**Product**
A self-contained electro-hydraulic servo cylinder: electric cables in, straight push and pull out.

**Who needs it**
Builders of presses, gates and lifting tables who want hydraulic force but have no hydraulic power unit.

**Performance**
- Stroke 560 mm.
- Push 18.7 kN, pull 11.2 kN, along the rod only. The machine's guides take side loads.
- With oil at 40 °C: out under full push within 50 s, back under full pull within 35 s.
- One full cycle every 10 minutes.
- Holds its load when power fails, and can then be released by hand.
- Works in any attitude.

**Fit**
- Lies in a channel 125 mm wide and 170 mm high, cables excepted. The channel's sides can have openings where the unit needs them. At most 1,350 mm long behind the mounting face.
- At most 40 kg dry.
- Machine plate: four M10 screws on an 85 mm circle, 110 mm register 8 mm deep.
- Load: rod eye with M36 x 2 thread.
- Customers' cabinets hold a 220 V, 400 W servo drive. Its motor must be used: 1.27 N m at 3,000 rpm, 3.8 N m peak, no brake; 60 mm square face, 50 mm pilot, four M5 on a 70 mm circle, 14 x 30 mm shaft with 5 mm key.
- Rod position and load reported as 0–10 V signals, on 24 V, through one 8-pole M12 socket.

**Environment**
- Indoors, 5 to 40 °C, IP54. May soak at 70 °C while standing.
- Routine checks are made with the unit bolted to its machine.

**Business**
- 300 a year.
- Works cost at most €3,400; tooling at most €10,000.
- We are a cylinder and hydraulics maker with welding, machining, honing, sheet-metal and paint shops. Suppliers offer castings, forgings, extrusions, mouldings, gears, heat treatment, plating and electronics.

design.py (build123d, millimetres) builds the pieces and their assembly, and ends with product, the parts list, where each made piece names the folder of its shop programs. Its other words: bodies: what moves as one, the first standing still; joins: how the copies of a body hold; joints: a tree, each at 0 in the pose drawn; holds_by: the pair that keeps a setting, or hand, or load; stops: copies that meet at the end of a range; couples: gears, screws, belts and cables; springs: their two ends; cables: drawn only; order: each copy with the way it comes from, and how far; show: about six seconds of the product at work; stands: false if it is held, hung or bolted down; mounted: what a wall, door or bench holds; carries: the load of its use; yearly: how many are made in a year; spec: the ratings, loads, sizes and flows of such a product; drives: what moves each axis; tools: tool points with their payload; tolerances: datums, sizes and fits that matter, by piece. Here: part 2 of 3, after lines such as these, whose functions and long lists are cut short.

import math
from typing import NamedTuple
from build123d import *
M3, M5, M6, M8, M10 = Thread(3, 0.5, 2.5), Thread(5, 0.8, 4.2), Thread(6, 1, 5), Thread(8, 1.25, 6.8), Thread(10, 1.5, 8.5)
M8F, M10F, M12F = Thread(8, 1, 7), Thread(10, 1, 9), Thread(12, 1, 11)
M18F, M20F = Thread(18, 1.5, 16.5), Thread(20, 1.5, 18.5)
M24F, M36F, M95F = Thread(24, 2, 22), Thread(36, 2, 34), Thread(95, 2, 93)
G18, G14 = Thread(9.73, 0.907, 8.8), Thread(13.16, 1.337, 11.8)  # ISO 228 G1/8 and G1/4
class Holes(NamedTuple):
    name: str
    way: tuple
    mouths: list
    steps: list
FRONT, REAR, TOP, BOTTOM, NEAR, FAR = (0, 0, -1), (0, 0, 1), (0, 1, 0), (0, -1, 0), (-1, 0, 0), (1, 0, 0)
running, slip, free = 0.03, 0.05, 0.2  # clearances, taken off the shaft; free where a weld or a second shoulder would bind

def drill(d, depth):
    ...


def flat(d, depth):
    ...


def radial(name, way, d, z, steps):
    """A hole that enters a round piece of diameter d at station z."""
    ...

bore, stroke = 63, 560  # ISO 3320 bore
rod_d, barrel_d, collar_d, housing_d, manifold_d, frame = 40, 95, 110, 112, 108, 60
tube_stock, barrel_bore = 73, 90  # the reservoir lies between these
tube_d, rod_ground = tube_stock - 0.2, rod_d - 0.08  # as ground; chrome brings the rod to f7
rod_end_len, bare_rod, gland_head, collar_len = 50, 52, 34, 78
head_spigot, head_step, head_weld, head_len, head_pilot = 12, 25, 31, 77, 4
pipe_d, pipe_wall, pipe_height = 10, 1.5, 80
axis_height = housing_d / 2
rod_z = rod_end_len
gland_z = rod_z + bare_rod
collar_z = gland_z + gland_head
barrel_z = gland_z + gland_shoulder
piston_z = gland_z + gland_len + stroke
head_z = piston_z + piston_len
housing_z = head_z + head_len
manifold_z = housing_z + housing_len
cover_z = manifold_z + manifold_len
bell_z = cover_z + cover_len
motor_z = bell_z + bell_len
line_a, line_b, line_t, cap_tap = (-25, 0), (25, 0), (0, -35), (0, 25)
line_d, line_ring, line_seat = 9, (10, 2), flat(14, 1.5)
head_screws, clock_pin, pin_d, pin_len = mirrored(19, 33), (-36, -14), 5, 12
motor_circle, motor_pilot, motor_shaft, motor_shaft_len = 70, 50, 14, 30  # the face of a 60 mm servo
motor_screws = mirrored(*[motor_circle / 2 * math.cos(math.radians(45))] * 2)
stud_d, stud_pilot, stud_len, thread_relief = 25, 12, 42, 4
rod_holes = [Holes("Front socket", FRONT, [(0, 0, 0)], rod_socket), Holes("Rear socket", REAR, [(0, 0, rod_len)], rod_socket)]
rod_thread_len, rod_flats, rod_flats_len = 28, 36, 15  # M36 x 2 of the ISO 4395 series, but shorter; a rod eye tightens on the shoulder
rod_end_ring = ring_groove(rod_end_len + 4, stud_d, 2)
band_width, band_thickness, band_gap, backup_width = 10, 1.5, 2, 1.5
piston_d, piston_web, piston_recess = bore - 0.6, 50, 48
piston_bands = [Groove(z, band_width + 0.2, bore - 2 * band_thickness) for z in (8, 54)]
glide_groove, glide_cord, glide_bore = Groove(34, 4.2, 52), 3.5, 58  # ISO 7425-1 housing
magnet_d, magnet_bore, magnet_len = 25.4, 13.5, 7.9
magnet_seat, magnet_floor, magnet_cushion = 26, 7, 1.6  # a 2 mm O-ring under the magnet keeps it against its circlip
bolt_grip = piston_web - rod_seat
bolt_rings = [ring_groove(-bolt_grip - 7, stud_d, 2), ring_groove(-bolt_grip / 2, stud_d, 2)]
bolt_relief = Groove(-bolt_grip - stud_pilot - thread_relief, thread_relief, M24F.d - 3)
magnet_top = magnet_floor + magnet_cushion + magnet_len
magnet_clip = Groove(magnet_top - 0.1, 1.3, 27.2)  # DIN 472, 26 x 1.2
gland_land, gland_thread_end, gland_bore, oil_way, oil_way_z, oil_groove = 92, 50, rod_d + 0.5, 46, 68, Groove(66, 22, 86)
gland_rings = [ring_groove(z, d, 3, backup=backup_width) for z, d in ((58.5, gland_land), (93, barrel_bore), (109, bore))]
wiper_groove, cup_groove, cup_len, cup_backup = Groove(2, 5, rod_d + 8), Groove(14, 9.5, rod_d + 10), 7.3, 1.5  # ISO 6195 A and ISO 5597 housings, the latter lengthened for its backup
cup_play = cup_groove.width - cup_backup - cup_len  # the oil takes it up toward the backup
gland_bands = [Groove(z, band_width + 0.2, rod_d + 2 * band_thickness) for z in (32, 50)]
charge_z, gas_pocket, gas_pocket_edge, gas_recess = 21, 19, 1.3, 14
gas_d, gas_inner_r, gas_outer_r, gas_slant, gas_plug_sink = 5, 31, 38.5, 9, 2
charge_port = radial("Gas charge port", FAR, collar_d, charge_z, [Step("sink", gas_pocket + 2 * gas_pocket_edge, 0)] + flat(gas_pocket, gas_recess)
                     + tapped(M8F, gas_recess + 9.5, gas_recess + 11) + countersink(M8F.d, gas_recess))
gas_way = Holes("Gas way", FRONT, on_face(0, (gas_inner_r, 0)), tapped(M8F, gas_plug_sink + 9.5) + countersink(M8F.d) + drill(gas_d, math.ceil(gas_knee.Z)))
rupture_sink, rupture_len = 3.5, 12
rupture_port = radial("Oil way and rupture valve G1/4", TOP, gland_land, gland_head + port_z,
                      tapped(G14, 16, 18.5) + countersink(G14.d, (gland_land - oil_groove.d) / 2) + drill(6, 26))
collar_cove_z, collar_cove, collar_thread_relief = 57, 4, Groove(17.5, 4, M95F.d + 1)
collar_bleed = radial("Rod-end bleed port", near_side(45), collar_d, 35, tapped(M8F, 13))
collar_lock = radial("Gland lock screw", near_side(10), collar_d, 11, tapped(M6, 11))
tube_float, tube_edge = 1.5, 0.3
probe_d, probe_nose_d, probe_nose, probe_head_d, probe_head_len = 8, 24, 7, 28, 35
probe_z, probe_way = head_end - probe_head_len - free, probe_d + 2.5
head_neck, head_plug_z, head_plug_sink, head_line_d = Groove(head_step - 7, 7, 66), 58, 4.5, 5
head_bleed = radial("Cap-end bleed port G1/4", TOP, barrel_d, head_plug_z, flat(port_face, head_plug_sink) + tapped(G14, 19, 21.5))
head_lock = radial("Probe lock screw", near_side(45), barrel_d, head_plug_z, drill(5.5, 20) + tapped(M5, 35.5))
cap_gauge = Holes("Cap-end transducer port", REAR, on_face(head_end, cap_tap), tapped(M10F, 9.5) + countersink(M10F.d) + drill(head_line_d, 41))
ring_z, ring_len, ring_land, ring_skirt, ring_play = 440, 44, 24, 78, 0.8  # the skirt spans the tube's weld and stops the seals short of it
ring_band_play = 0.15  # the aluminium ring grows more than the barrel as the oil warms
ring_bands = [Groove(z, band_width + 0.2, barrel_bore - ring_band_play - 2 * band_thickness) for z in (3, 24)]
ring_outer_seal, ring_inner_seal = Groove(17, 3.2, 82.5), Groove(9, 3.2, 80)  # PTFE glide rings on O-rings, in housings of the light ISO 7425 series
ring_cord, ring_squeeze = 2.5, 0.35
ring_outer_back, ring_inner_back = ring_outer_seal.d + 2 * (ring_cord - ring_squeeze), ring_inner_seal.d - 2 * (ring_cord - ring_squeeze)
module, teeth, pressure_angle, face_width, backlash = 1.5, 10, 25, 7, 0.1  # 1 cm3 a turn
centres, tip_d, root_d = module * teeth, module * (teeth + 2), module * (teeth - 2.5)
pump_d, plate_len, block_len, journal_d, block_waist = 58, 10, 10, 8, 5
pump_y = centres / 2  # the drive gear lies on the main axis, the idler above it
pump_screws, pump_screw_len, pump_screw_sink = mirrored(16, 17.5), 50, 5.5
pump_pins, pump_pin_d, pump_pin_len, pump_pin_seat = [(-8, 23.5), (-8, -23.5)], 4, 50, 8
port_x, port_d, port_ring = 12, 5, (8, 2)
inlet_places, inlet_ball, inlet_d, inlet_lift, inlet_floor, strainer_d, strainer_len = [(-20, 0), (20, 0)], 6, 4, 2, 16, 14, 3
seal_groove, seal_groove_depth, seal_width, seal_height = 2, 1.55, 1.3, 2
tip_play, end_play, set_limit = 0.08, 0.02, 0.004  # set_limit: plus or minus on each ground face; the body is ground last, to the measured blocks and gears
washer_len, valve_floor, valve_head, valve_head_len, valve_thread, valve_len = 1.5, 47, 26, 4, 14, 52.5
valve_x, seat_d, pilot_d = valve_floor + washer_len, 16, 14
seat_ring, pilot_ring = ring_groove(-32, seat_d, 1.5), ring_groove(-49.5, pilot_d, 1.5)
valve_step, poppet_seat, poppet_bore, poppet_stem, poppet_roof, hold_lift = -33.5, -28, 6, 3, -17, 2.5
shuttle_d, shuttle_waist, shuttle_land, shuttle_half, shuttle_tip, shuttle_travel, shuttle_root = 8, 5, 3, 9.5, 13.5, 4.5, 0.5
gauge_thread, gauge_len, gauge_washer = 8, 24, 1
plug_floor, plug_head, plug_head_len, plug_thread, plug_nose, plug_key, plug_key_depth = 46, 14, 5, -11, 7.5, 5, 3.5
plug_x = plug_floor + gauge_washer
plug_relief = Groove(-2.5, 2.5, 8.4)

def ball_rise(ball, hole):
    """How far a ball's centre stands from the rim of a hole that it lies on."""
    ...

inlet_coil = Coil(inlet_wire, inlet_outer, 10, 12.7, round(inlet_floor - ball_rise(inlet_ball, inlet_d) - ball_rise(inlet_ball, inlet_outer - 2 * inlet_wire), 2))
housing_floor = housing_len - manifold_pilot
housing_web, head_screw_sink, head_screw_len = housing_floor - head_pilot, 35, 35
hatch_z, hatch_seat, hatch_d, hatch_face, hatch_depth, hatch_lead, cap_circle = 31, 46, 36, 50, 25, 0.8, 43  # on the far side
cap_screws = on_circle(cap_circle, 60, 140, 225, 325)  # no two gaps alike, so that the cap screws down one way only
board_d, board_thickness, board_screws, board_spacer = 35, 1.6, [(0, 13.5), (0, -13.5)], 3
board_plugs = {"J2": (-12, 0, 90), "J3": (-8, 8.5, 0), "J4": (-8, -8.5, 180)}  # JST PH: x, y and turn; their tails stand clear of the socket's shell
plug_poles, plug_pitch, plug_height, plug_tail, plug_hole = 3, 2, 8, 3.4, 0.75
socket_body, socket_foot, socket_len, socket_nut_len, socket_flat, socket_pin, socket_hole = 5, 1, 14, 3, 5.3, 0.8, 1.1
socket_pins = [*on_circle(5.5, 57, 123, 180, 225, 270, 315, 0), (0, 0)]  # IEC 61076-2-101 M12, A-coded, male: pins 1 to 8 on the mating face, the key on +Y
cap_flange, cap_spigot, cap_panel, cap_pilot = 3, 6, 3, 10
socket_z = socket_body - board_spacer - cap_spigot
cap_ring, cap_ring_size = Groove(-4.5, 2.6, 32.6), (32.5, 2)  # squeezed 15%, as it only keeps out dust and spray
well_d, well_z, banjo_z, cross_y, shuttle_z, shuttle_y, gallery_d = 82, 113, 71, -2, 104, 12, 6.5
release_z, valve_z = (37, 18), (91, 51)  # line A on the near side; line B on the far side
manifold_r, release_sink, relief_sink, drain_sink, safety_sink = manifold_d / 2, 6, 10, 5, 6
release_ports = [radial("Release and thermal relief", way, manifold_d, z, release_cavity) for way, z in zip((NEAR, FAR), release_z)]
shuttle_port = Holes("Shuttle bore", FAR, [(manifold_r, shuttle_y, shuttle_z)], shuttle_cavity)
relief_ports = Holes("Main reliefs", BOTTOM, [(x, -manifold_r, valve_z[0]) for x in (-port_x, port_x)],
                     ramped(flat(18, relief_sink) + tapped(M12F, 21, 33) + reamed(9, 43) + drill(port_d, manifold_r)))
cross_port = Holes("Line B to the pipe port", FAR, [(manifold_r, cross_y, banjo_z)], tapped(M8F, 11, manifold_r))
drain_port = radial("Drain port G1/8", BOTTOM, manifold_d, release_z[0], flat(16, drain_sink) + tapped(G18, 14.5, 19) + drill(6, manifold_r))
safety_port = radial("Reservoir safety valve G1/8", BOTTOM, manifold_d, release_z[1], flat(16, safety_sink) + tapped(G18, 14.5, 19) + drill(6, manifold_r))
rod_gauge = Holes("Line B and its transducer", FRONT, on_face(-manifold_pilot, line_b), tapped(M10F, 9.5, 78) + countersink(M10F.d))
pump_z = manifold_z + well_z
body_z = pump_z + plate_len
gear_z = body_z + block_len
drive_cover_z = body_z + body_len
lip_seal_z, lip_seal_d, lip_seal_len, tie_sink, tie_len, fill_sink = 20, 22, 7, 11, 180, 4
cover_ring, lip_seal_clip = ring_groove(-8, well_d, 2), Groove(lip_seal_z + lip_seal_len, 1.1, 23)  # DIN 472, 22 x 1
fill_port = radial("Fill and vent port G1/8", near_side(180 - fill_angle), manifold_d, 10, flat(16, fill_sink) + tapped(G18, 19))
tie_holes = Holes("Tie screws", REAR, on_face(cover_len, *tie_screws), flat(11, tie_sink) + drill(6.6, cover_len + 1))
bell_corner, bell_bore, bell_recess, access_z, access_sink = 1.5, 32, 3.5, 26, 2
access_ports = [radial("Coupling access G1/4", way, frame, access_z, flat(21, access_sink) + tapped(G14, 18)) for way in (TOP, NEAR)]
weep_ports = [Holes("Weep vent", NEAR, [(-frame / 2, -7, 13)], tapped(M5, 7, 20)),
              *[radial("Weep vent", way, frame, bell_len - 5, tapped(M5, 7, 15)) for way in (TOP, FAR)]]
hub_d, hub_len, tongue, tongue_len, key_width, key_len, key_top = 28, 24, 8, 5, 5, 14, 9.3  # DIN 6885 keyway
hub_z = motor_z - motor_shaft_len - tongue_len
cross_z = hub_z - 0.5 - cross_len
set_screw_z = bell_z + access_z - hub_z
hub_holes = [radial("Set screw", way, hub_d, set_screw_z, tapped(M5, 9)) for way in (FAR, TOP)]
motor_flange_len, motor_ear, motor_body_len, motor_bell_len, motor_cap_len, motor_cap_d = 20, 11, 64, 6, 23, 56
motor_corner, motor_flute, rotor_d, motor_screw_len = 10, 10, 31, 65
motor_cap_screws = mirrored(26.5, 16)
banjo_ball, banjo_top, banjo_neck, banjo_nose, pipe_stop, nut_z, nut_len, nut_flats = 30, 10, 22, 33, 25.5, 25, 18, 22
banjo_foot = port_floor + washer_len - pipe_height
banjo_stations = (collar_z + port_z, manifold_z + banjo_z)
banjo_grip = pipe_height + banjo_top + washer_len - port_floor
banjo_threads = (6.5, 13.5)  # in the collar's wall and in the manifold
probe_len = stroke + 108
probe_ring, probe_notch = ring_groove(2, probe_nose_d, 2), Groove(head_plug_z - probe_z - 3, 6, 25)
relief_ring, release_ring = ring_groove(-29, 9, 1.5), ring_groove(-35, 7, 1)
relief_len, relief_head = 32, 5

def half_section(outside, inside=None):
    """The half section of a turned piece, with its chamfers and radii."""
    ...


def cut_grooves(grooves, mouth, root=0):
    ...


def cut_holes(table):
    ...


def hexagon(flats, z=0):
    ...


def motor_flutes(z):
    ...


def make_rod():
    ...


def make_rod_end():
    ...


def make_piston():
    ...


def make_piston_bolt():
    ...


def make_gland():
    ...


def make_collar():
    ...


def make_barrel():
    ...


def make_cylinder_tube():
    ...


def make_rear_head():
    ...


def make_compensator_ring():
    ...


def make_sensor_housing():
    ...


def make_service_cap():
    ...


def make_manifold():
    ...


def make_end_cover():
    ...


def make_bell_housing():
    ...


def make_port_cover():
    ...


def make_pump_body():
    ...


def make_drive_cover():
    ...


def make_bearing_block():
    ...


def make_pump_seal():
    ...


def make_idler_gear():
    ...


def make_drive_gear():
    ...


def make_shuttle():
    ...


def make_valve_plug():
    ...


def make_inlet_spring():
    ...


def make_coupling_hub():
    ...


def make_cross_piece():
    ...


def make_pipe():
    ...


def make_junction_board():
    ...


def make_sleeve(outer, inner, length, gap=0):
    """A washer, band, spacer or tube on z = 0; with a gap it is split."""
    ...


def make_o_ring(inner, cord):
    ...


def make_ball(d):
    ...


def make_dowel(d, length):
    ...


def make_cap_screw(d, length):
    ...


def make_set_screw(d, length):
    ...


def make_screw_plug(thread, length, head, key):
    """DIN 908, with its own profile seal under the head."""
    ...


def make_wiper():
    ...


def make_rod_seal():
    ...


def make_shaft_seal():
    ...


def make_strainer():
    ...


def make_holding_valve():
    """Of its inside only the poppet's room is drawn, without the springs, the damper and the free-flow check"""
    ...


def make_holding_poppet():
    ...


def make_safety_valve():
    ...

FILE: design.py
def make_relief_valve():
    with BuildPart() as valve:
        revolve(half_section([(-relief_len, 9 - slip, 0.5), (-9, 9 - slip), (-9, M12F.d, 0.6), (0, M12F.d), (0, 16), (relief_head, 16, 0.8)]), Axis.Z)
        cut_grooves([relief_ring], M12F.d)
        cut_holes([Holes("Inlet", FRONT, [(0, 0, -relief_len)], drill(4, 8)), *[radial("Outlet", way, 9, -18, drill(3, 5)) for way in (NEAR, FAR)]])
        extrude(hexagon(6, relief_head), -5, mode=Mode.SUBTRACT)
    return valve.part


def make_release_valve():
    with BuildPart() as valve:
        revolve(half_section([(-37, 7 - slip, 0.4), (-30, 7 - slip), (-30, 5.5), (-8, 5.5), (-8, M10F.d, 0.6), (0, M10F.d), (0, 13), (5, 13, 0.8)]), Axis.Z)
        cut_grooves([release_ring], M10F.d)
        cut_holes([Holes("Outlet", FRONT, [(0, 0, -37)], drill(2.5, 8)), *[radial("Inlet", way, 6, -23, drill(2, 3.5)) for way in (NEAR, FAR)]])
        extrude(hexagon(5, 5), -4, mode=Mode.SUBTRACT)
    return valve.part


def make_charge_valve():
    with BuildPart() as valve:
        revolve(half_section([(-8, M8F.d, 0.6), (0, M8F.d), (0, 11), (4, 11, 0.3), (4, 7.7), (13, 7.7, 0.5)]), Axis.Z)
        extrude(hexagon(11), 4)
        cut_holes([Holes("Valve core", REAR, [(0, 0, 13)], flat(5, 3))])
    return valve.part


def make_rupture_valve():
    """Drawn open, without its disc and spring."""
    with BuildPart() as valve:
        revolve(half_section([(-rupture_len, G14.d, 0.8), (0, G14.d)], [(-rupture_len, 5), (0, 5)]), Axis.Z)
        extrude(hexagon(8), -4, mode=Mode.SUBTRACT)
    return valve.part


def make_motor_v_ring():
    """It turns with the motor's shaft, and its lip runs on the motor's face at z = 0."""
    with BuildPart() as ring:
        revolve(half_section([(-4.5, motor_shaft + 6), (-2.5, motor_shaft + 6), (-2.5, motor_shaft + 3), (0, motor_shaft + 8)],
                             [(-4.5, motor_shaft - 0.2), (-1.5, motor_shaft - 0.2), (-1.5, motor_shaft + 2), (0, motor_shaft + 7)]), Axis.Z)
    return ring.part


def make_vent():
    with BuildPart() as vent:
        revolve(half_section([(-5, M5.d, 0.5), (0, M5.d), (0, 7), (3.5, 7, 0, 1.2)]), Axis.Z)
        extrude(hexagon(7), 1.8)
        cut_holes([Holes("Bore", FRONT, [(0, 0, -5)], drill(2.5, 6))])
    return vent.part


def make_banjo():
    with BuildPart() as banjo:
        with BuildSketch(Plane.XZ):
            Circle(banjo_ball / 2)
            Polygon((0, banjo_foot), (banjo_neck / 2, banjo_foot), (banjo_neck / 2, 0), (0, 0), align=None)
            Polygon((0, banjo_foot), (banjo_ball, banjo_foot), (banjo_ball, banjo_top), (0, banjo_top), align=None, mode=Mode.INTERSECT)
        revolve(axis=Axis.Z)
        with BuildSketch(Plane.YZ):
            Circle(15 / 2)
        extrude(amount=banjo_nose)
        with BuildSketch(Plane.YZ.offset(banjo_nose)):
            Circle(M18F.d / 2)
        extrude(amount=-10)
        Hole(G14.d / 2 + 0.1)
        Cylinder(9, 12, mode=Mode.SUBTRACT)
        cut_holes([Holes("Pipe seat", FAR, [(banjo_nose, 0, 0)], flat(13, 3.5) + flat(pipe_d + 0.1, banjo_nose - pipe_stop) + flat(pipe_d - 2 * pipe_wall, banjo_nose))])
    return banjo.part


def make_banjo_bolt(thread_len):
    tip, eye = -banjo_grip - thread_len, -washer_len - banjo_top
    with BuildPart() as bolt:
        extrude(hexagon(19), 6)
        revolve(half_section([(0, 22), (6, 22, 1.5)]), Axis.Z, mode=Mode.INTERSECT)
        revolve(half_section([(tip, G14.d, 0.8), (0, G14.d)]), Axis.Z)
        cut_holes([Holes("Bore", FRONT, [(0, 0, tip)], drill(7, eye - tip + 3)), *[radial("Eye", way, 14, eye, drill(5.5, 7)) for way in (NEAR, FAR)]])
    return bolt.part


def make_union_nut():
    with BuildPart() as nut:
        extrude(hexagon(nut_flats), nut_len)
        revolve(half_section([(0, 26, 2), (nut_len, 26, 3)], [(0, M18F.d), (nut_len - 4, M18F.d), (nut_len - 4, pipe_d + 0.2), (nut_len, pipe_d + 0.2)]), Axis.Z, mode=Mode.INTERSECT)
    return nut.part


def make_position_sensor():
    with BuildPart() as sensor:
        revolve(half_section([(-probe_len, probe_d, 1), (0, probe_d), (0, probe_nose_d - slip, 0.6), (probe_nose + 0.2, probe_nose_d - slip), (probe_nose + 0.2, probe_head_d - slip, 0.5),
                              (probe_head_len, probe_head_d - slip, 0.5), (probe_head_len, 8), (probe_head_len + 4, 8, 1)]), Axis.Z)
        cut_grooves([probe_ring, probe_notch], probe_head_d + 1)
    return sensor.part


def make_pressure_sensor():
    with BuildPart() as sensor:
        revolve(half_section([(-gauge_thread, M10F.d, 0.6), (0, M10F.d), (0, 13), (gauge_len - 3, 13, 1), (gauge_len - 3, 5), (gauge_len, 5)]), Axis.Z)
        extrude(hexagon(14), 7)
        cut_holes([Holes("Pressure port", FRONT, [(0, 0, -gauge_thread)], drill(3, 8))])
    return sensor.part


def make_signal_socket():
    """It stands on the foot of its insulator, which keeps the brass shell off the board."""
    shell, well = socket_foot - socket_body, 6
    with BuildPart() as socket:
        revolve(half_section([(-socket_body, 9), (shell, 9), (shell, 16, 0.3), (0, 16), (0, M12F.d), (socket_len, M12F.d, 0.5)],
                             [(-socket_body, 0), (well, 0), (well, 9.5), (socket_len, 9.5)]), Axis.Z)
        with Locations((0, -socket_flat, 0)):
            Box(M12F.d, M12F.d, socket_len, align=(Align.CENTER, Align.MAX, Align.MIN), mode=Mode.SUBTRACT)
        with Locations((0, 4.4, well)):  # the coding key
            Box(1.2, 1.2, socket_len - well - 1, align=(Align.CENTER, Align.CENTER, Align.MIN))
        with BuildSketch(Plane.XY.offset(socket_len - 2)):
            with Locations(*socket_pins):
                Circle(socket_pin / 2)
        extrude(amount=-socket_len - socket_body - 1)
    return socket.part


def make_socket_nut():
    with BuildPart() as nut:
        extrude(hexagon(14), socket_nut_len)
        Hole(M12F.d / 2)
    return nut.part


def make_plug():
    """A JST PH header with the lead's keyed plug in it."""
    width = (plug_poles + 1) * plug_pitch
    with BuildPart() as plug:
        with Locations((0, -0.55)):
            Box(width, 4.5, plug_height - 2, align=(Align.CENTER, Align.CENTER, Align.MIN))
            Box(width - 1, 3, plug_height, align=(Align.CENTER, Align.CENTER, Align.MIN))
        with GridLocations(plug_pitch, 0, plug_poles, 1):
            Cylinder(0.25, plug_tail, align=(Align.CENTER, Align.CENTER, Align.MAX))
    return plug.part


def make_key(length=key_len):
    with BuildPart() as key:
        with BuildSketch(Plane.XZ):
            SlotOverall(length, key_width, rotation=90)
        extrude(amount=-key_width)
    return key.part


def make_motor_flange():
    with BuildPart() as flange:
        with BuildSketch():
            RectangleRounded(frame, frame, 3)
        extrude(amount=motor_flange_len)
        extrude(motor_flutes(motor_ear), motor_flange_len, mode=Mode.SUBTRACT)
        revolve(half_section([(-3, motor_pilot - running, 0.5), (0, motor_pilot - running)], [(-3, motor_pilot - 6), (0, motor_pilot - 6)]), Axis.Z)
        Hole(motor_shaft / 2 + 0.02)
        with Locations(*motor_screws):
            Hole(5.5 / 2)
    return flange.part


def make_motor_case():
    a, b = motor_flange_len, motor_flange_len + motor_body_len
    c = b + motor_bell_len
    with BuildPart() as case:
        with BuildSketch(Plane.XY.offset(a)) as outline:
            Rectangle(frame - 1, frame - 1)
            chamfer(outline.vertices(), motor_corner)
            fillet(outline.vertices(), 3)
        extrude(amount=c - a)
        with BuildSketch(Plane.XY.offset(b)):  # where the rear bell meets the stator
            Rectangle(frame, frame)
            add(offset(outline.sketch_local, -0.6, mode=Mode.PRIVATE), mode=Mode.SUBTRACT)
        extrude(amount=0.6, mode=Mode.SUBTRACT)
        revolve(half_section([(c, motor_cap_d), (c + motor_cap_len, motor_cap_d, 0, 4)]), Axis.Z)
        extrude(motor_flutes(a), c - a, mode=Mode.SUBTRACT)
        with BuildSketch(Plane.XY.offset(c)):  # heads of the screws round the encoder cap
            with Locations(*motor_cap_screws):
                Circle(4.5 / 2)
                RegularPolygon(1, 6, major_radius=False, mode=Mode.SUBTRACT)
        extrude(amount=2.5)
        for z, length, top, poles in ((b - 9, 14, 35, (2, 2)), (c + 6, 18, 41, (3, 2))):  # power socket, encoder socket
            face = Plane((0, top, z), x_dir=(1, 0, 0), z_dir=TOP)
            with BuildSketch(face):
                RectangleRounded(20, length, 3)
            extrude(amount=20 - top)
            with BuildSketch(face):
                RectangleRounded(14, length - 5, 1.5)
                with GridLocations(4, 4, *poles):
                    Circle(0.7, mode=Mode.SUBTRACT)
            extrude(amount=-4, mode=Mode.SUBTRACT)
        revolve(half_section([(a, rotor_d + 1), (b - 6, rotor_d + 1), (b - 6, motor_shaft + 0.04), (c + 8, motor_shaft + 0.04)]), Axis.Z, mode=Mode.SUBTRACT)
    return case.part


key_place = Pos(0, motor_shaft / 2 - 3, bell_z + access_z - motor_z)


def make_motor_rotor():
    a, b, shaft = motor_flange_len + 0.1, motor_flange_len + motor_body_len - 6.1, motor_shaft - 0.01
    keyway = key_place * make_key()
    with BuildPart() as rotor:
        revolve(half_section([(-motor_shaft_len, shaft, 0.5), (a, shaft), (a, rotor_d), (b, rotor_d), (b, shaft), (b + 18, shaft)]), Axis.Z)
        add(keyway, mode=Mode.SUBTRACT)
    return rotor.part


# ---------------------------------------------------------------- places in the product

MAIN = Plane((0, 0, axis_height), x_dir=(0, 1, 0), z_dir=(1, 0, 0)).location
FLIP = Rot(0, 180, 0)
OUT, IN, UP, DOWN, TO_NEAR, TO_FAR = [-1, 0, 0], [1, 0, 0], [0, 0, 1], [0, 0, -1], [0, -1, 0], [0, 1, 0]


def at(z, x=0, y=0):
    return MAIN * Pos(x, y, z)


def point(z, x=0, y=0):
    return [z, x, axis_height + y]


def in_groove(station, groove, backup=0):
    return at(station + groove.z + (groove.width + backup) / 2)


def in_holes(station, holes, depth=0):
    """A place in each of these holes, so deep under the mouth, with Z outward."""
    return [at(station) * Plane(mouth, z_dir=holes.way).location * Pos(0, 0, -depth) for mouth in holes.mouths]


def outward(holes):
    return [holes.way[2], holes.way[0], holes.way[1]]


def across(side, x):
    """A place on a holding valve's bore, x from the middle toward the near (-1) or far (1) side, with Z outward."""
    return at(manifold_z + valve_z[side > 0]) * Rot(0, side * 90, 0) * Pos(0, 0, x)


def on_pump(z, x=0, y=0):
    return at(z, x, y + pump_y)


sides = (-1, 1)
shuttle_place = at(manifold_z + shuttle_z, 0, shuttle_y) * Rot(0, 90, 0)
cap_place = at(housing_z + hatch_z) * Rot(0, 90, 0) * Pos(0, 0, hatch_seat)
board_place = cap_place * Pos(0, 0, -cap_spigot - board_spacer) * FLIP
banjo_places = [Pos(z, 0, axis_height + pipe_height) * Rot(0, 0, turn) for z, turn in zip(banjo_stations, (0, 180))]
gauge_ports = [*in_holes(head_z, cap_gauge), *in_holes(manifold_z, rod_gauge)]
inlet_ball_z = drive_cover_z - ball_rise(inlet_ball, inlet_d)
pipe_side, hub_place = Rot(0, 90, 0), at(hub_z) * Rot(0, 0, 90)

if __name__ == "__main__":
    stud_ring, small_washer = make_o_ring(rod_end_ring.d, 2), make_sleeve(14, M10F.d + 0.2, gauge_washer)
    banjo_washer, block, seal = make_sleeve(18, G14.d + 0.2, washer_len), make_bearing_block(), make_pump_seal()
    brass_plug, small_plug, taper_plug = make_screw_plug(G14, 12, 18, 6), make_screw_plug(G18, 8, 14, 5), make_set_screw(M8F.d, 8)
    assembly = Compound(children=[
        at(head_z) * make_rear_head(),  # Rear head-1
        at(barrel_z + tube_float) * make_cylinder_tube(),  # Cylinder tube-1
        at(barrel_z) * make_barrel(),  # Barrel-1
        at(collar_z) * make_collar(),  # Collar-1
        in_holes(collar_z, collar_lock, (collar_d - M95F.d) / 2 - 6)[0] * make_set_screw(M6.d, 6),  # Gland lock screw-1
        in_holes(collar_z, collar_bleed, 0.5)[0] * taper_plug,  # Taper plug-1
        in_holes(head_z, head_bleed, head_plug_sink)[0] * brass_plug,  # Screw plug-1

        at(ring_z) * make_compensator_ring(),  # Compensator ring-1
        *[at(ring_z + g.z + 0.1) * make_sleeve(barrel_bore - ring_band_play, g.d, band_width, band_gap) for g in ring_bands],  # Compensator band
        in_groove(ring_z, ring_outer_seal) * make_o_ring(ring_outer_seal.d, ring_cord),  # Outer expander-1
        at(ring_z + ring_outer_seal.z + 0.1) * make_sleeve(barrel_bore, ring_outer_back, ring_outer_seal.width - 0.2),  # Outer glide ring-1
        in_groove(ring_z, ring_inner_seal) * make_o_ring(ring_inner_seal.d - 2 * ring_cord, ring_cord),  # Inner expander-1
        at(ring_z + ring_inner_seal.z + 0.1) * make_sleeve(ring_inner_back, tube_d, ring_inner_seal.width - 0.2),  # Inner glide ring-1

        at(rod_z) * make_rod(),  # Rod-1
        at(0) * make_rod_end(),  # Rod end-1
        in_groove(0, rod_end_ring) * stud_ring,  # Stud O-ring-1
        at(piston_z) * make_piston(),  # Piston-1
        *[at(piston_z + g.z + 0.1) * make_sleeve(bore - running, g.d, band_width, band_gap) for g in piston_bands],  # Piston band
        in_groove(piston_z, glide_groove) * make_o_ring(glide_groove.d, glide_cord),  # Glide ring expander-1
        at(piston_z + glide_groove.z + 0.1) * make_sleeve(bore, glide_bore, glide_groove.width - 0.2),  # Glide ring-1
        at(piston_z + piston_web) * make_piston_bolt(),  # Piston bolt-1
        *[in_groove(piston_z + piston_web, g) * stud_ring for g in bolt_rings],  # Stud O-ring
        at(piston_z + piston_web + magnet_floor + magnet_cushion / 2) * stud_ring,  # Stud O-ring-4
        at(piston_z + piston_web + magnet_top - magnet_len) * make_sleeve(magnet_d, magnet_bore, magnet_len),  # Position magnet-1
        at(piston_z + piston_web + magnet_top) * make_sleeve(magnet_clip.d, 22, 1.2, 6),  # Magnet circlip-1

        at(gland_z) * make_gland(),  # Gland-1
        at(gland_z) * make_wiper(),  # Wiper-1
        at(gland_z + cup_groove.z) * make_sleeve(cup_groove.d, rod_d, cup_backup, 0.5),  # Rod seal backup-1
        at(gland_z + cup_groove.z + cup_backup + cup_play / 2) * make_rod_seal(),  # Rod seal-1
        *[at(gland_z + g.z + 0.1) * make_sleeve(g.d, rod_d, band_width, band_gap) for g in gland_bands],  # Rod band
        in_groove(gland_z, gland_rings[0], backup_width) * make_o_ring(gland_rings[0].d, 3),  # Collar O-ring-1
        at(gland_z + gland_rings[0].z) * make_sleeve(gland_land - slip, gland_rings[0].d, backup_width, 0.5),  # Collar backup-1
        in_groove(gland_z, gland_rings[1], -backup_width) * make_o_ring(gland_rings[1].d, 3),  # Barrel O-ring-1
        at(gland_z + gland_rings[1].z + gland_rings[1].width - backup_width) * make_sleeve(barrel_bore - slip, gland_rings[1].d, backup_width, 0.5),  # Barrel backup-1
        in_groove(gland_z, gland_rings[2], backup_width) * make_o_ring(gland_rings[2].d, 3),  # Tube O-ring-1
        at(gland_z + gland_rings[2].z) * make_sleeve(bore - slip, gland_rings[2].d, backup_width, 0.5),  # Tube backup-1
        in_holes(gland_z, charge_port, gas_recess)[0] * make_charge_valve(),  # Charge valve-1
        in_holes(gland_z, rupture_port, rupture_sink)[0] * make_rupture_valve(),  # Rupture valve-1
        in_holes(gland_z, gas_way, gas_plug_sink)[0] * taper_plug,  # Taper plug-3

        at(head_z + probe_z) * make_position_sensor(),  # Position sensor-1
        in_groove(head_z + probe_z, probe_ring) * make_o_ring(probe_ring.d, 2),  # Probe O-ring-1
        in_holes(head_z, head_lock, (barrel_d - probe_notch.d) / 2 - 16)[0] * make_set_screw(M5.d, 16),  # Probe lock screw-1
        *[place * small_washer for place in gauge_ports],  # Transducer washer
        *[place * Pos(0, 0, gauge_washer) * make_pressure_sensor() for place in gauge_ports],  # Pressure transducer
        at(housing_z) * make_sensor_housing(),  # Sensor housing-1
        *[at(housing_z + z - pin_len / 2, *clock_pin) * make_dowel(pin_d, pin_len) for z in (head_pilot, housing_floor)],  # Clocking dowel
        *[at(housing_z + z, *line) * make_o_ring(*line_ring) for z in (head_pilot + 0.75, housing_floor - 0.75) for line in (line_a, line_t)],  # Line O-ring
        *[at(housing_z + housing_floor - head_screw_sink, *place) * make_cap_screw(M8.d, head_screw_len) for place in head_screws],  # Head screw
        cap_place * make_service_cap(),  # Service cap-1
        cap_place * Pos(0, 0, cap_ring.z + cap_ring.width / 2) * make_o_ring(*cap_ring_size),  # Cap O-ring-1
        *[cap_place * Pos(*place, cap_flange) * make_cap_screw(M3.d, 8) for place in cap_screws],  # Cap screw
        cap_place * Pos(0, 0, socket_z) * make_signal_socket(),  # Signal socket-1
        cap_place * Pos(0, 0, socket_z + cap_panel) * make_socket_nut(),  # Socket nut-1
        board_place * make_junction_board(),  # Junction board-1
        *[board_place * Pos(*place, -board_spacer) * make_sleeve(6, 3.2, board_spacer) for place in board_screws],  # Board spacer
        *[board_place * Pos(*place, board_thickness) * make_cap_screw(M3.d, 10) for place in board_screws],  # Board screw
        *[board_place * Pos(x, y, board_thickness) * Rot(0, 0, turn) * make_plug() for x, y, turn in board_plugs.values()],  # Sensor plug

        at(manifold_z) * make_manifold(),  # Manifold-1
        shuttle_place * make_shuttle(),  # Shuttle-1
        shuttle_place * Pos(0, 0, plug_floor) * small_washer,  # Valve plug washer-1
        shuttle_place * Pos(0, 0, plug_x) * make_valve_plug(),  # Valve plug-1
        *[across(side, valve_x) * make_holding_valve() for side in sides],  # Holding valve
        *[across(side, valve_x) * make_holding_poppet() for side in sides],  # Holding poppet
        *[across(side, valve_x + seat_ring.z + seat_ring.width / 2) * make_o_ring(seat_ring.d, 1.5) for side in sides],  # Seat O-ring
        *[across(side, valve_x + pilot_ring.z + pilot_ring.width / 2) * make_o_ring(pilot_ring.d, 1.5) for side in sides],  # Pilot O-ring
        *[across(side, valve_floor) * make_sleeve(valve_head, M20F.d + 0.2, washer_len) for side in sides],  # Holding valve washer
        *[place * make_relief_valve() for place in in_holes(manifold_z, relief_ports, relief_sink)],  # Relief valve
        *[place * make_o_ring(relief_ring.d, 1.5) for place in in_holes(manifold_z, relief_ports, relief_sink - relief_ring.z - relief_ring.width / 2)],  # Relief O-ring
        *[in_holes(manifold_z, port, release_sink)[0] * make_release_valve() for port in release_ports],  # Release valve
        *[in_holes(manifold_z, port, release_sink - release_ring.z - release_ring.width / 2)[0] * make_o_ring(release_ring.d, 1) for port in release_ports],  # Release O-ring
        in_holes(manifold_z, cross_port, 0.5)[0] * taper_plug,  # Taper plug-2
        in_holes(manifold_z, drain_port, drain_sink)[0] * small_plug,  # Fill plug-1
        in_holes(manifold_z, safety_port, safety_sink)[0] * make_safety_valve(),  # Safety valve-1

        *[on_pump(pump_z - pump_pin_seat, *place) * make_dowel(pump_pin_d, pump_pin_len) for place in pump_pins],  # Pump dowel
        *[at(pump_z + 0.75, side * port_x, pump_y) * make_o_ring(*port_ring) for side in sides],  # Port O-ring
        on_pump(pump_z) * make_port_cover(),  # Port cover-1
        on_pump(body_z - seal_groove_depth) * seal,  # Pump seal-1
        on_pump(body_z) * make_pump_body(),  # Pump body-1
        on_pump(body_z) * block,  # Bearing block-1
        at(gear_z) * Rot(0, 0, 90) * make_drive_gear(),  # Drive gear-1
        at(gear_z, 0, centres) * make_idler_gear(),  # Idler gear-1
        on_pump(drive_cover_z) * FLIP * block,  # Bearing block-2
        *[on_pump(drive_cover_z - inlet_floor, *place) * make_inlet_spring() for place in inlet_places],  # Inlet spring
        *[on_pump(inlet_ball_z, *place) * make_ball(inlet_ball) for place in inlet_places],  # Inlet ball
        on_pump(drive_cover_z + seal_groove_depth) * FLIP * seal,  # Pump seal-2
        on_pump(drive_cover_z) * make_drive_cover(),  # Drive cover-1

        *[on_pump(drive_cover_z + plate_len - strainer_len, *place) * make_strainer() for place in inlet_places],  # Strainer
        *[on_pump(drive_cover_z + plate_len - pump_screw_sink, *place) * make_cap_screw(M5.d, pump_screw_len) for place in pump_screws],  # Pump screw

        at(cover_z) * make_end_cover(),  # End cover-1
        in_groove(cover_z, cover_ring) * make_o_ring(cover_ring.d, 2),  # Cover O-ring-1
        at(cover_z + lip_seal_z) * make_shaft_seal(),  # Shaft seal-1
        at(cover_z + lip_seal_clip.z + slip) * make_sleeve(lip_seal_clip.d, 18, 1, 5),  # Seal circlip-1
        in_holes(cover_z, fill_port, fill_sink)[0] * small_plug,  # Fill plug-2
        *[place * make_cap_screw(M6.d, tie_len) for place in in_holes(cover_z, tie_holes, tie_sink)],  # Tie screw

        at(bell_z) * make_bell_housing(),  # Bell housing-1
        *[in_holes(bell_z, port, access_sink)[0] * brass_plug for port in access_ports],  # Screw plug
        *[in_holes(bell_z, port)[0] * make_vent() for port in weep_ports],  # Weep vent
        at(cross_z) * make_cross_piece(),  # Cross piece-1
        hub_place * make_coupling_hub(),  # Coupling hub-1
        at(motor_z) * key_place * make_key(),  # Key-1
        *[hub_place * Plane((0, 0, set_screw_z), z_dir=hole.way).location * Pos(0, 0, r + 5) * make_set_screw(M5.d, 5) for hole, r in zip(hub_holes, (motor_shaft / 2 + 2, motor_shaft / 2))],  # Hub set screw
        at(motor_z) * make_motor_flange(),  # Motor flange-1
        at(motor_z) * make_motor_case(),  # Motor case-1
        at(motor_z) * make_motor_rotor(),  # Motor rotor-1
        at(motor_z) * make_motor_v_ring(),  # Motor V-ring-1
        *[at(motor_z + motor_ear, *place) * make_cap_screw(M5.d, motor_screw_len) for place in motor_screws],  # Motor screw

        banjo_places[0] * pipe_side * Pos(0, 0, pipe_stop) * make_pipe(),  # Pipe-1
        *[place * make_banjo() for place in banjo_places],  # Banjo
        *[place * pipe_side * Pos(0, 0, banjo_nose - 3.5) * make_sleeve(13, pipe_d, nut_z + nut_len - banjo_nose - 0.5) for place in banjo_places],  # Cutting ring
        *[place * pipe_side * Pos(0, 0, nut_z) * make_union_nut() for place in banjo_places],  # Union nut
        *[place * Pos(0, 0, z) * banjo_washer for place in banjo_places for z in (banjo_foot - washer_len, banjo_top)],  # Banjo washer
        banjo_places[0] * Pos(0, 0, banjo_top + washer_len) * make_banjo_bolt(banjo_threads[0]),  # Front banjo bolt-1
        banjo_places[1] * Pos(0, 0, banjo_top + washer_len) * make_banjo_bolt(banjo_threads[1]),  # Rear banjo bolt-1
    ])

# ---------------------------------------------------------------- the product


def made(folder, material, finish=None, *threads):
    return {"folder": folder, "material": material, **({"finish": finish} if finish else {}), **({"threads": list(threads)} if threads else {})}


def bought(name, material, finish=None, *threads, **more):
    return {"bought": name, "material": material, **({"finish": finish} if finish else {}), **({"threads": list(threads)} if threads else {}), **more}


def male(thread, a, b):
    return {"male": True, "d": thread.d, "pitch": thread.pitch, "from": [0, 0, a], "to": [0, 0, b]}


def female(thread, a, b):
    return {**male(thread, a, b), "male": False}


def taps(*table):
    return [{"male": False, "d": step.d, "pitch": step.pitch, "from": list(mouth), "to": [m - w * step.depth for m, w in zip(mouth, holes.way)]}
            for holes in table for mouth in holes.mouths for step in holes.steps if step.kind == "tap"]


def ground_width(x, y, front, rear):
    return {"features": [{"at": [x, y, z], "place": set_limit, "ra": 0.4} for z in (front, rear)]}


def o_ring(inner, cord):
    return {"bought": f"ORING {inner:g}x{cord:g}", "material": "rubber NBR"}


def copies(name, count):
    return [f"{name}-{k + 1}" for k in range(count)]


def put(names, way, travel):
    return {"put": names.split(", ") if isinstance(names, str) else names, "from": way, "travel": travel}


def sprung_in(names):
    """Rings and bands are stretched or curled into their grooves, which is listed as opened in place"""
    return {"put": names.split(", ") if isinstance(names, str) else names, "in_place": "opened"}


def group(name, first, steps, way, travel):
    return [{"group": name, "steps": [{"put": first.split(", ")}, *steps]}, put("@" + name, way, travel)]


def in_bay(z, x, y, way):
    return ["body", point(housing_z + z, x, y), way]


def plug_top(name):
    z, y, _ = board_plugs[name]
    return in_bay(hatch_z + z, hatch_seat - cap_spigot - board_spacer - board_thickness - plug_height, y, TO_FAR)


PALE, BLACK, STEEL, DARK = "#c9d2d9 paint", "#12121c anodised aluminium", "steel C45", "blackened steel"
ALU, WELDED, HARD, BRONZE = "aluminium 6061-T6", "structural steel S355", "case-hardening steel 16MnCr5", "phosphor bronze"
SERVO = "AC servo motor 60 mm, 220 V 400 W, 1.27 Nm at 3000 rpm, with encoder, power and encoder sockets, IP65"
rated_bar, relief_bar, holding_bar, thermal_bar, gas_bar = 60, 75, 80, 90, 8
motor_rpm, motor_torque, pump_efficiency, valve_loss_bar, seal_drag = 3000, 1.27, 0.85, 3, 600
HOLDING = f"counterbalance valve cartridge M20x1.5, {holding_bar} bar, damped 3:1 pilot, 0.2 to 10 L/min"
base_pitch = math.pi * module * math.cos(math.radians(pressure_angle))
displacement = 2 * math.pi * (face_width - end_play) * ((tip_d - tip_play)**2 / 4 - centres**2 / 4 - base_pitch**2 / 12)
piston_area = math.pi / 4 * bore**2
pull = round((piston_area - math.pi / 4 * rod_d**2) * rated_bar / 10, -2)
push, top_speed = round(piston_area * rated_bar / 10, -2), round(displacement * motor_rpm / 60 / piston_area, 1)
rated_thrust = round(piston_area * (2000 * math.pi * motor_torque * pump_efficiency / displacement - valve_loss_bar / 10) - seal_drag, -2)

product = {
    "name": "Inline electro-hydraulic servo cylinder 63/40 x 560",
    "yearly": 300,
    "pieces": {
        "Rod": made("rod", "hardened shaft steel", "chrome", *taps(*rod_holes)),
        "Rod end": made("rod_end", "alloy steel 42CrMo4", "zinc steel", male(M36F, 0, rod_thread_len), male(M24F, rod_end_len + stud_pilot + thread_relief, rod_end_len + stud_len)),
        "Piston": made("piston", STEEL),
        "Piston bolt": made("piston_bolt", "stainless steel 304", None, male(M24F, -bolt_grip - stud_len, bolt_relief.z)),
        "Gland": made("gland", STEEL, "#6f6f58 zinc steel", male(M95F, gland_head + 3.5, gland_thread_end)),
        "Collar": made("collar", WELDED, PALE, female(M95F, 0, collar_thread_relief.z)),
        "Barrel": made("barrel", WELDED, PALE),
        "Cylinder tube": made("cylinder_tube", WELDED),
        "Rear head": made("rear_head", WELDED, PALE),
        "Compensator ring": made("compensator_ring", ALU),
        "Sensor housing": made("sensor_housing", ALU, BLACK),
        "Service cap": made("service_cap", ALU, BLACK),
        "Manifold": made("manifold", ALU, BLACK, *taps(shuttle_port)),
        "End cover": made("end_cover", ALU, BLACK),
        "Bell housing": made("bell_housing", ALU, BLACK),
        "Port cover": made("port_cover", "aluminium 7075-T6"),
        "Pump body": made("pump_body", "ductile iron"),
        "Drive cover": made("drive_cover", "aluminium 7075-T6"),
        "Bearing block": made("bearing_block", BRONZE),
        "Pump seal": made("pump_seal", "rubber NBR", "black rubber"),
        "Drive gear": made("drive_gear", HARD),
        "Idler gear": made("idler_gear", HARD),
        "Shuttle": made("shuttle", "bearing steel 100Cr6"),
        "Valve plug": made("valve_plug", STEEL, DARK, male(M10F, plug_thread, plug_relief.z)),
        "Inlet spring": made("inlet_spring", "spring steel"),
        "Coupling hub": made("coupling_hub", STEEL, DARK),
        "Cross piece": made("cross_piece", BRONZE),
        "Pipe": made("pipe", WELDED, "black paint"),
        "Junction board": made("junction_board", "FR4", "green plastic"),

        "Motor flange": bought(SERVO, "aluminium", "aluminium", grams=170),
        "Motor case": bought(SERVO, "steel", "#17151f paint", grams=780),
        "Motor rotor": bought(SERVO, "steel", grams=350),
        "Position sensor": bought("magnetostrictive position sensor, 28 mm head, 600 mm, 24 V 1 W, 0-10 V, 300 bar", "stainless steel 304", grams=260),
        "Position magnet": bought(f"ring magnet {magnet_d} x {magnet_bore} x {magnet_len} for the position sensor", "ferrite", "dark grey plastic", grams=10),
        "Pressure transducer": bought("pressure transducer 100 bar M10x1, 24 V 0.3 W, 0-10 V", "stainless steel 304", None, male(M10F, 0, -gauge_thread), grams=22),
        "Signal socket": bought("M12 panel connector for the 24 V supply and the signals, 8 poles, 2 A, IP67, board mount, with a flat and its seal", "brass", "nickel", male(M12F, 0, socket_len), grams=12),
        "Socket nut": bought("panel nut M12x1, 14 across", "brass", "nickel", female(M12F, 0, socket_nut_len)),
        "Sensor plug": bought("JST PH header and plug, 3 poles", "PA6", "white plastic", grams=0.5),  # only the header is soldered, and the plug pulls out
        "Holding valve": bought(HOLDING, "steel", DARK, male(M20F, 0, -valve_thread), grams=80),
        "Holding poppet": bought(HOLDING, "steel", grams=3),
        "Safety valve": bought(f"safety valve G1/8 with head seal, {gas_bar} bar, 3 L/min", "brass", "brass", male(G18, 0, -8), grams=11),  # an overfilled reservoir spills here, before the shaft seal gives
        "Relief valve": bought(f"relief valve cartridge M12x1 with head seal, {relief_bar} bar, 6 L/min", "steel", "zinc steel", male(M12F, 0, -9), grams=26),
        "Release valve": bought(f"manual release and thermal relief cartridge M10x1 with head seal, {thermal_bar} bar", "steel", DARK, male(M10F, 0, -8), grams=15),
        "Charge valve": bought("gas charge valve M8x1 with seal and cap", "brass", "brass", male(M8F, 0, -8), grams=9),
        "Rupture valve": bought("pipe rupture valve insert G1/4, closes at 4 L/min", "steel", "zinc steel", male(G14, 0, -rupture_len), grams=10),
        "Weep vent": bought("sintered breather M5", "stainless steel 304", None, male(M5, 0, -5), grams=2),
        "Strainer": bought(f"press-in strainer {strainer_d} mm, 100 micron", "stainless steel 304", grams=0.9),
        "Screw plug": bought("DIN 908 screw plug G1/4 with profile seal, yellow zinc", "steel", "brass", male(G14, 0, -12)),
        "Fill plug": bought("DIN 908 screw plug G1/8 with profile seal, yellow zinc", "steel", "brass", male(G18, 0, -8)),
        "Taper plug": bought("DIN 906 taper plug M8x1 with thread sealant", "steel", DARK, male(M8F, 0, -8)),
        "Banjo": bought("banjo body 10S, M18x1.5, for a G1/4 bolt", "steel", DARK, {**male(M18F, 0, 0), "from": [banjo_nose, 0, 0], "to": [banjo_nose - 10, 0, 0]}),
        "Cutting ring": bought("DIN 3861 cutting ring 10", "steel", "zinc steel"),
        "Union nut": bought("DIN 3870 union nut 10S", "steel", DARK, female(M18F, 0, nut_len - 4)),
        "Front banjo bolt": bought(f"banjo bolt G1/4 x {banjo_grip + banjo_threads[0]:g}", "steel", DARK, male(G14, -banjo_grip + 4, -banjo_grip - banjo_threads[0])),
        "Rear banjo bolt": bought(f"banjo bolt G1/4 x {banjo_grip + banjo_threads[1]:g}", "steel", DARK, male(G14, -banjo_grip + 4, -banjo_grip - banjo_threads[1])),
        "Banjo washer": bought("DIN 7603 sealing washer 13 x 18", "aluminium"),
        "Holding valve washer": bought("DIN 7603 sealing washer 20 x 26", "aluminium"),
        "Valve plug washer": bought("DIN 7603 sealing washer 10 x 14", "copper"),
        "Transducer washer": bought("DIN 7603 sealing washer 10 x 14", "copper"),

        "Wiper": bought("rod wiper 40 x 48 x 5", "TPU", "dark grey rubber"),
        "Rod seal": bought(f"U-cup rod seal 40 x 50 x {cup_len}", "TPU", "blue rubber"),
        "Rod seal backup": bought("backup ring 40 x 50 x 1.5", "PTFE", "white plastic", flexible=True),
        "Rod band": bought("guide band 10 x 1.5 for a 40 rod, bronze-filled PTFE", "PTFE", "brown plastic", flexible=True),
        "Piston band": bought("guide band 10 x 1.5 for a 63 bore, bronze-filled PTFE", "PTFE", "brown plastic", flexible=True),
        "Glide ring": bought("piston glide ring 63 x 52 x 4.2, bronze-filled PTFE", "PTFE", "brown plastic", flexible=True),
        "Compensator band": bought("guide band 10 x 1.5 for a 90 bore, bronze-filled PTFE", "PTFE", "brown plastic", flexible=True),
        "Outer glide ring": bought(f"low-friction glide ring {barrel_bore} x {ring_outer_seal.d} x {ring_outer_seal.width}, carbon-filled PTFE", "PTFE", "dark grey plastic", flexible=True),
        "Inner glide ring": bought(f"low-friction glide ring {tube_d:g} x {ring_inner_seal.d} x {ring_inner_seal.width}, carbon-filled PTFE", "PTFE", "dark grey plastic", flexible=True),
        "Collar backup": bought("backup ring 87 x 92 x 1.5", "PTFE", "white plastic", flexible=True),
        "Barrel backup": bought("backup ring 85 x 90 x 1.5", "PTFE", "white plastic", flexible=True),
        "Tube backup": bought("backup ring 58 x 63 x 1.5", "PTFE", "white plastic", flexible=True),
        "Shaft seal": bought("pressure lip seal 8 x 22 x 7, 10 bar", "rubber FKM", "brown rubber"),
        "Motor V-ring": bought("V-ring for a 14 mm shaft, 4.5 mm wide as fitted", "rubber NBR", "black rubber"),
        "Glide ring expander": o_ring(glide_groove.d, glide_cord),
        "Outer expander": o_ring(ring_outer_seal.d, ring_cord),
        "Inner expander": o_ring(ring_inner_seal.d - 2 * ring_cord, ring_cord),
        "Barrel O-ring": o_ring(gland_rings[1].d, 3),
        "Collar O-ring": o_ring(gland_rings[0].d, 3),
        "Tube O-ring": o_ring(gland_rings[2].d, 3),
        "Stud O-ring": o_ring(rod_end_ring.d, 2),
        "Probe O-ring": o_ring(probe_ring.d, 2),
        "Line O-ring": o_ring(*line_ring),
        "Port O-ring": o_ring(*port_ring),
        "Seat O-ring": o_ring(seat_ring.d, 1.5),
        "Pilot O-ring": o_ring(pilot_ring.d, 1.5),
        "Relief O-ring": o_ring(relief_ring.d, 1.5),
        "Release O-ring": o_ring(release_ring.d, 1),
        "Cover O-ring": o_ring(cover_ring.d, 2),
        "Cap O-ring": o_ring(*cap_ring_size),

        "Magnet circlip": bought("DIN 472 circlip 26 x 1.2", "stainless spring steel 301", flexible=True),
        "Seal circlip": bought("DIN 472 circlip 22 x 1", "spring steel", DARK, flexible=True),
        "Key": bought(f"DIN 6885 A parallel key 5 x 5 x {key_len}", STEEL),
        "Board spacer": bought(f"spacer 6 x 3.2 x {board_spacer}", "PA6", "white plastic"),
        "Inlet ball": {"bought": f"BALL {inlet_ball}"},
        "Clocking dowel": {"bought": f"ISO2338 {pin_d}x{pin_len}"},
        "Pump dowel": {"bought": f"ISO2338 {pump_pin_d}x{pump_pin_len}"},
        "Head screw": {"bought": f"ISO4762 M8x{head_screw_len}"},
        "Tie screw": bought(f"valve stack bolt M6 x {tie_len}, 12.9, socket head", "steel", DARK, male(M6, -tie_len + 24, -tie_len)),
        "Pump screw": {"bought": f"ISO4762 M5x{pump_screw_len}"},
        "Motor screw": {"bought": f"ISO4762 M5x{motor_screw_len}", "finish": DARK},
        "Board screw": {"bought": "ISO4762 M3x10"},
        "Cap screw": {"bought": "ISO4762 M3x8", "finish": DARK},
        "Gland lock screw": bought("set screw M6 x 6 with a brass tip", "steel", DARK, male(M6, 0, -6)),  # it bears on the gland's thread
        "Probe lock screw": {"bought": "ISO4026 M5x16", "finish": DARK},
        "Hub set screw": {"bought": "ISO4026 M5x5"},
    },
    "bodies": {
        "body": ["Rear head-1"],
        "rod": ["Rod-1", "Rod end-1", "Piston-1", "Piston bolt-1", "Glide ring-1", "Glide ring expander-1", "Position magnet-1", "Magnet circlip-1",
                *copies("Piston band", 2), *copies("Stud O-ring", 4)],
        "rotor": ["Motor rotor-1", "Motor V-ring-1", "Key-1", "Coupling hub-1", "Cross piece-1", "Drive gear-1", *copies("Hub set screw", 2)],  # the cross piece floats in both slots
        "idler": ["Idler gear-1"],
        "compensator": ["Compensator ring-1", "Outer expander-1", "Outer glide ring-1", "Inner expander-1", "Inner glide ring-1", *copies("Compensator band", 2)],
        "shuttle": ["Shuttle-1"],
        "holding poppet A": ["Holding poppet-1"],
        "holding poppet B": ["Holding poppet-2"],
        "inlet ball A": ["Inlet ball-1"],
        "inlet ball B": ["Inlet ball-2"],
    },
    "joins": [
        # TIG, all round, in a fixture: a mandrel centres the tube's free end in the collar's bores, and the collar's port face is clocked to the head's dowel hole
        ["Cylinder tube-1", "Rear head-1", "weld"], ["Barrel-1", "Rear head-1", "weld"], ["Barrel-1", "Collar-1", "weld"],
        *[[ring, "Pipe-1", "crimp"] for ring in copies("Cutting ring", 2)],
        *[[strainer, "Drive cover-1", "press"] for strainer in copies("Strainer", 2)],
        *[[plug, "Junction board-1", "solder"] for plug in ["Signal socket-1", *copies("Sensor plug", 3)]],
        ["Shaft seal-1", "End cover-1", "press"],
        ["Motor V-ring-1", "Motor rotor-1", "press"],
        ["Clocking dowel-1", "Rear head-1", "press"], ["Clocking dowel-2", "Sensor housing-1", "press"],
        *[[dowel, "Manifold-1", "press"] for dowel in copies("Pump dowel", 2)],
    ],
    "joints": [
        {"name": "stroke", "type": "slide", "on": "body", "moves": "rod", "at": point(piston_z), "axis": OUT, "range": [0, stroke]},  # the rod can also turn until its load is fitted
        {"name": "pump", "type": "hinge", "on": "body", "moves": "rotor", "at": point(gear_z), "axis": OUT},  # forward, it draws from B and feeds A
        {"name": "idler", "type": "hinge", "on": "body", "moves": "idler", "at": point(gear_z, 0, centres), "axis": OUT},
        {"name": "compensator", "type": "slide", "on": "body", "moves": "compensator", "at": point(ring_z), "axis": IN,
         "range": [barrel_z - ring_z, head_z + head_step - ring_z - ring_len], "holds_by": "load"},
        {"name": "shuttle", "type": "slide", "on": "body", "moves": "shuttle", "at": point(manifold_z + shuttle_z, 0, shuttle_y), "axis": TO_FAR, "range": [-shuttle_travel, shuttle_travel], "holds_by": "load"},
        *[{"name": f"holding {line}", "type": "slide", "on": "body", "moves": f"holding poppet {line}", "at": point(manifold_z + z, side * (valve_x + poppet_seat)), "axis": [0, side, 0],
           "range": [0, hold_lift], "holds_by": "load"} for line, side, z in zip("AB", sides, valve_z)],
        *[{"name": f"inlet {line}", "type": "slide", "on": "body", "moves": f"inlet ball {line}", "at": point(inlet_ball_z, x, pump_y), "axis": OUT,
           "range": [0, inlet_lift], "holds_by": "load"} for line, (x, _) in zip("AB", inlet_places)],
    ],
    "stops": [
        {"joint": "stroke", "at": 0, "between": ["Piston-1", "Rear head-1"]},
        {"joint": "stroke", "at": stroke, "between": ["Piston-1", "Gland-1"]},
        {"joint": "compensator", "at": barrel_z - ring_z, "between": ["Compensator ring-1", "Gland-1"]},
        {"joint": "compensator", "at": head_z + head_step - ring_z - ring_len, "between": ["Compensator ring-1", "Rear head-1"]},
        *[{"joint": "shuttle", "at": side * shuttle_travel, "between": ["Shuttle-1", stop]} for side, stop in zip(sides, ("Manifold-1", "Valve plug-1"))],
        *[{"joint": f"holding {line}", "at": lift, "between": [f"Holding poppet-{k}", f"Holding valve-{k}"]} for k, line in enumerate("AB", 1) for lift in (0, hold_lift)],
        *[{"joint": f"inlet {line}", "at": lift, "between": [f"Inlet ball-{k}", stop]} for k, line in enumerate("AB", 1) for lift, stop in ((0, "Drive cover-1"), (inlet_lift, "Pump body-1"))],
    ],
    "couples": [{"follows": "idler", "drive": "pump", "ratio": -1, "between": ["Idler gear-1", "Drive gear-1"]}],
    "springs": [{"copy": f"Inlet spring-{k}", "from": ["body", point(drive_cover_z - inlet_floor, x, pump_y)],
                 "to": [f"inlet ball {line}", point(drive_cover_z - inlet_floor + inlet_coil.fitted, x, pump_y)]} for k, line, (x, _) in zip((1, 2), "AB", inlet_places)],
    # The oil is the gearing: 1 cm3 a turn moves the rod 0.32 mm out or 0.53 mm in, less about an eighth that leaks at full load.
    # The rated torque gives 69 bar; with the loss in valves and seals the rated push takes 65 and the rated pull 69. The peak torque starts them.
    # The holding valves are the brake. The one motor drives both joints, listed apart
    "drives": [
        {"joint": "pump", "by": ["Motor case-1", "Motor rotor-1"], "rated": motor_torque, "peak": 3.8, "speed": motor_rpm * 6},
        {"joint": "stroke", "by": ["Cylinder tube-1", "Piston-1"], "rated": rated_thrust, "peak": round(piston_area * relief_bar / 10, -2), "speed": top_speed, "brake": True},
    ],
    "tools": [{"on": "Rod end-1", "at": point(0), "payload_kg": 0}],  # it lifts 1.9 t along the rod, given under carries; no weight may hang across it
    "carries": [{"on": ["Rod end-1"], "newtons": push, "way": IN}],
    # The servo drive, its safe torque off and the stop button stand in the machine's cabinet; their cables end at three sockets.
    # 220 V three-phase from the drive, fused there, 2.8 A, 8.4 A peak: motor, by its power socket; the fourth pin earths the motor and, through its screws, the rest.
    # 5 V from the drive, 0.1 A: encoder, by its socket on the motor's cap.
    # 24 V from the cabinet, 0.08 A: signal socket J1, fuse and polarity diode on the junction board, and from there
    #   J2 position sensor, J3 cap-end transducer, J4 rod-end transducer; their 0-10 V and the board's thermistor return by J1 to the drive's analogue inputs.
    # Each lead lies in a loop, long enough to draw the service cap out and unplug it.
    "cables": [{"d": 2, "finish": "grey rubber", "through": way} for way in (
        [in_bay(head_pilot - free + 4, 0, 0, IN), in_bay(44, 6, 1, IN), in_bay(53, -3, -1, TO_NEAR), in_bay(44, -12, -4, OUT), in_bay(34, -12, -4, OUT), in_bay(22.5, -1, -3, TO_FAR), plug_top("J2")],
        [in_bay(head_pilot + gauge_washer + gauge_len, *cap_tap, IN), in_bay(40, 0, 25, IN), in_bay(49, -3, 15, [0, -0.5, -0.87]), in_bay(38, -11, 7, OUT), in_bay(22.5, 2, 6.5, TO_FAR), plug_top("J3")],
        [in_bay(housing_floor - gauge_washer - gauge_len, *line_b, OUT), in_bay(26, 17, 0, TO_NEAR), in_bay(27, 7, -8, DOWN), in_bay(24, 14, -14, TO_FAR), plug_top("J4")])],
    "order": [
        {"put": ["Rear head-1"]},
        put("Cylinder tube-1", OUT, 20), put("Barrel-1", OUT, 690), put("Collar-1", OUT, 20),
        *group("compensator", "Compensator ring-1", [
            sprung_in("Outer expander-1, Inner expander-1"), sprung_in("Outer glide ring-1, Inner glide ring-1"), sprung_in(copies("Compensator band", 2))], OUT, 350),
        *group("rod", "Rod-1", [
            *group("rod end", "Rod end-1", [sprung_in("Stud O-ring-1")], OUT, 50),
            *group("piston", "Piston-1", [sprung_in("Glide ring expander-1"), sprung_in("Glide ring-1"), sprung_in(copies("Piston band", 2))], IN, 15),
            *group("piston bolt", "Piston bolt-1", [sprung_in("Stud O-ring-2, Stud O-ring-3")], IN, 110),
            put("Stud O-ring-4", IN, 20), put("Position magnet-1", IN, 20), sprung_in("Magnet circlip-1")], OUT, 725),
        *group("gland", "Gland-1", [
            sprung_in(copies("Rod band", 2)), sprung_in("Rod seal backup-1"), sprung_in("Rod seal-1, Wiper-1"),
            sprung_in("Collar backup-1, Barrel backup-1, Tube backup-1"), sprung_in("Collar O-ring-1, Barrel O-ring-1, Tube O-ring-1"),
            put("Taper plug-3", OUT, 14), put("Charge valve-1", TO_FAR, 25), put("Rupture valve-1", UP, 20)], OUT, 225),
        put("Gland lock screw-1", outward(collar_lock), 12), put("Taper plug-1", outward(collar_bleed), 12), put("Screw plug-1", UP, 20),
        *group("position sensor", "Position sensor-1", [sprung_in("Probe O-ring-1")], IN, probe_len + 40),
        put("Probe lock screw-1", outward(head_lock), 38),
        put("Transducer washer-1", IN, 5), put("Pressure transducer-1", IN, 12), put("Clocking dowel-1", IN, 10),
        *group("sensor housing", "Sensor housing-1", [put("Line O-ring-1, Line O-ring-2", OUT, 8)], IN, 35),
        put(copies("Head screw", 4), IN, 78), put("Clocking dowel-2", IN, 12), put("Line O-ring-3, Line O-ring-4", IN, 8),
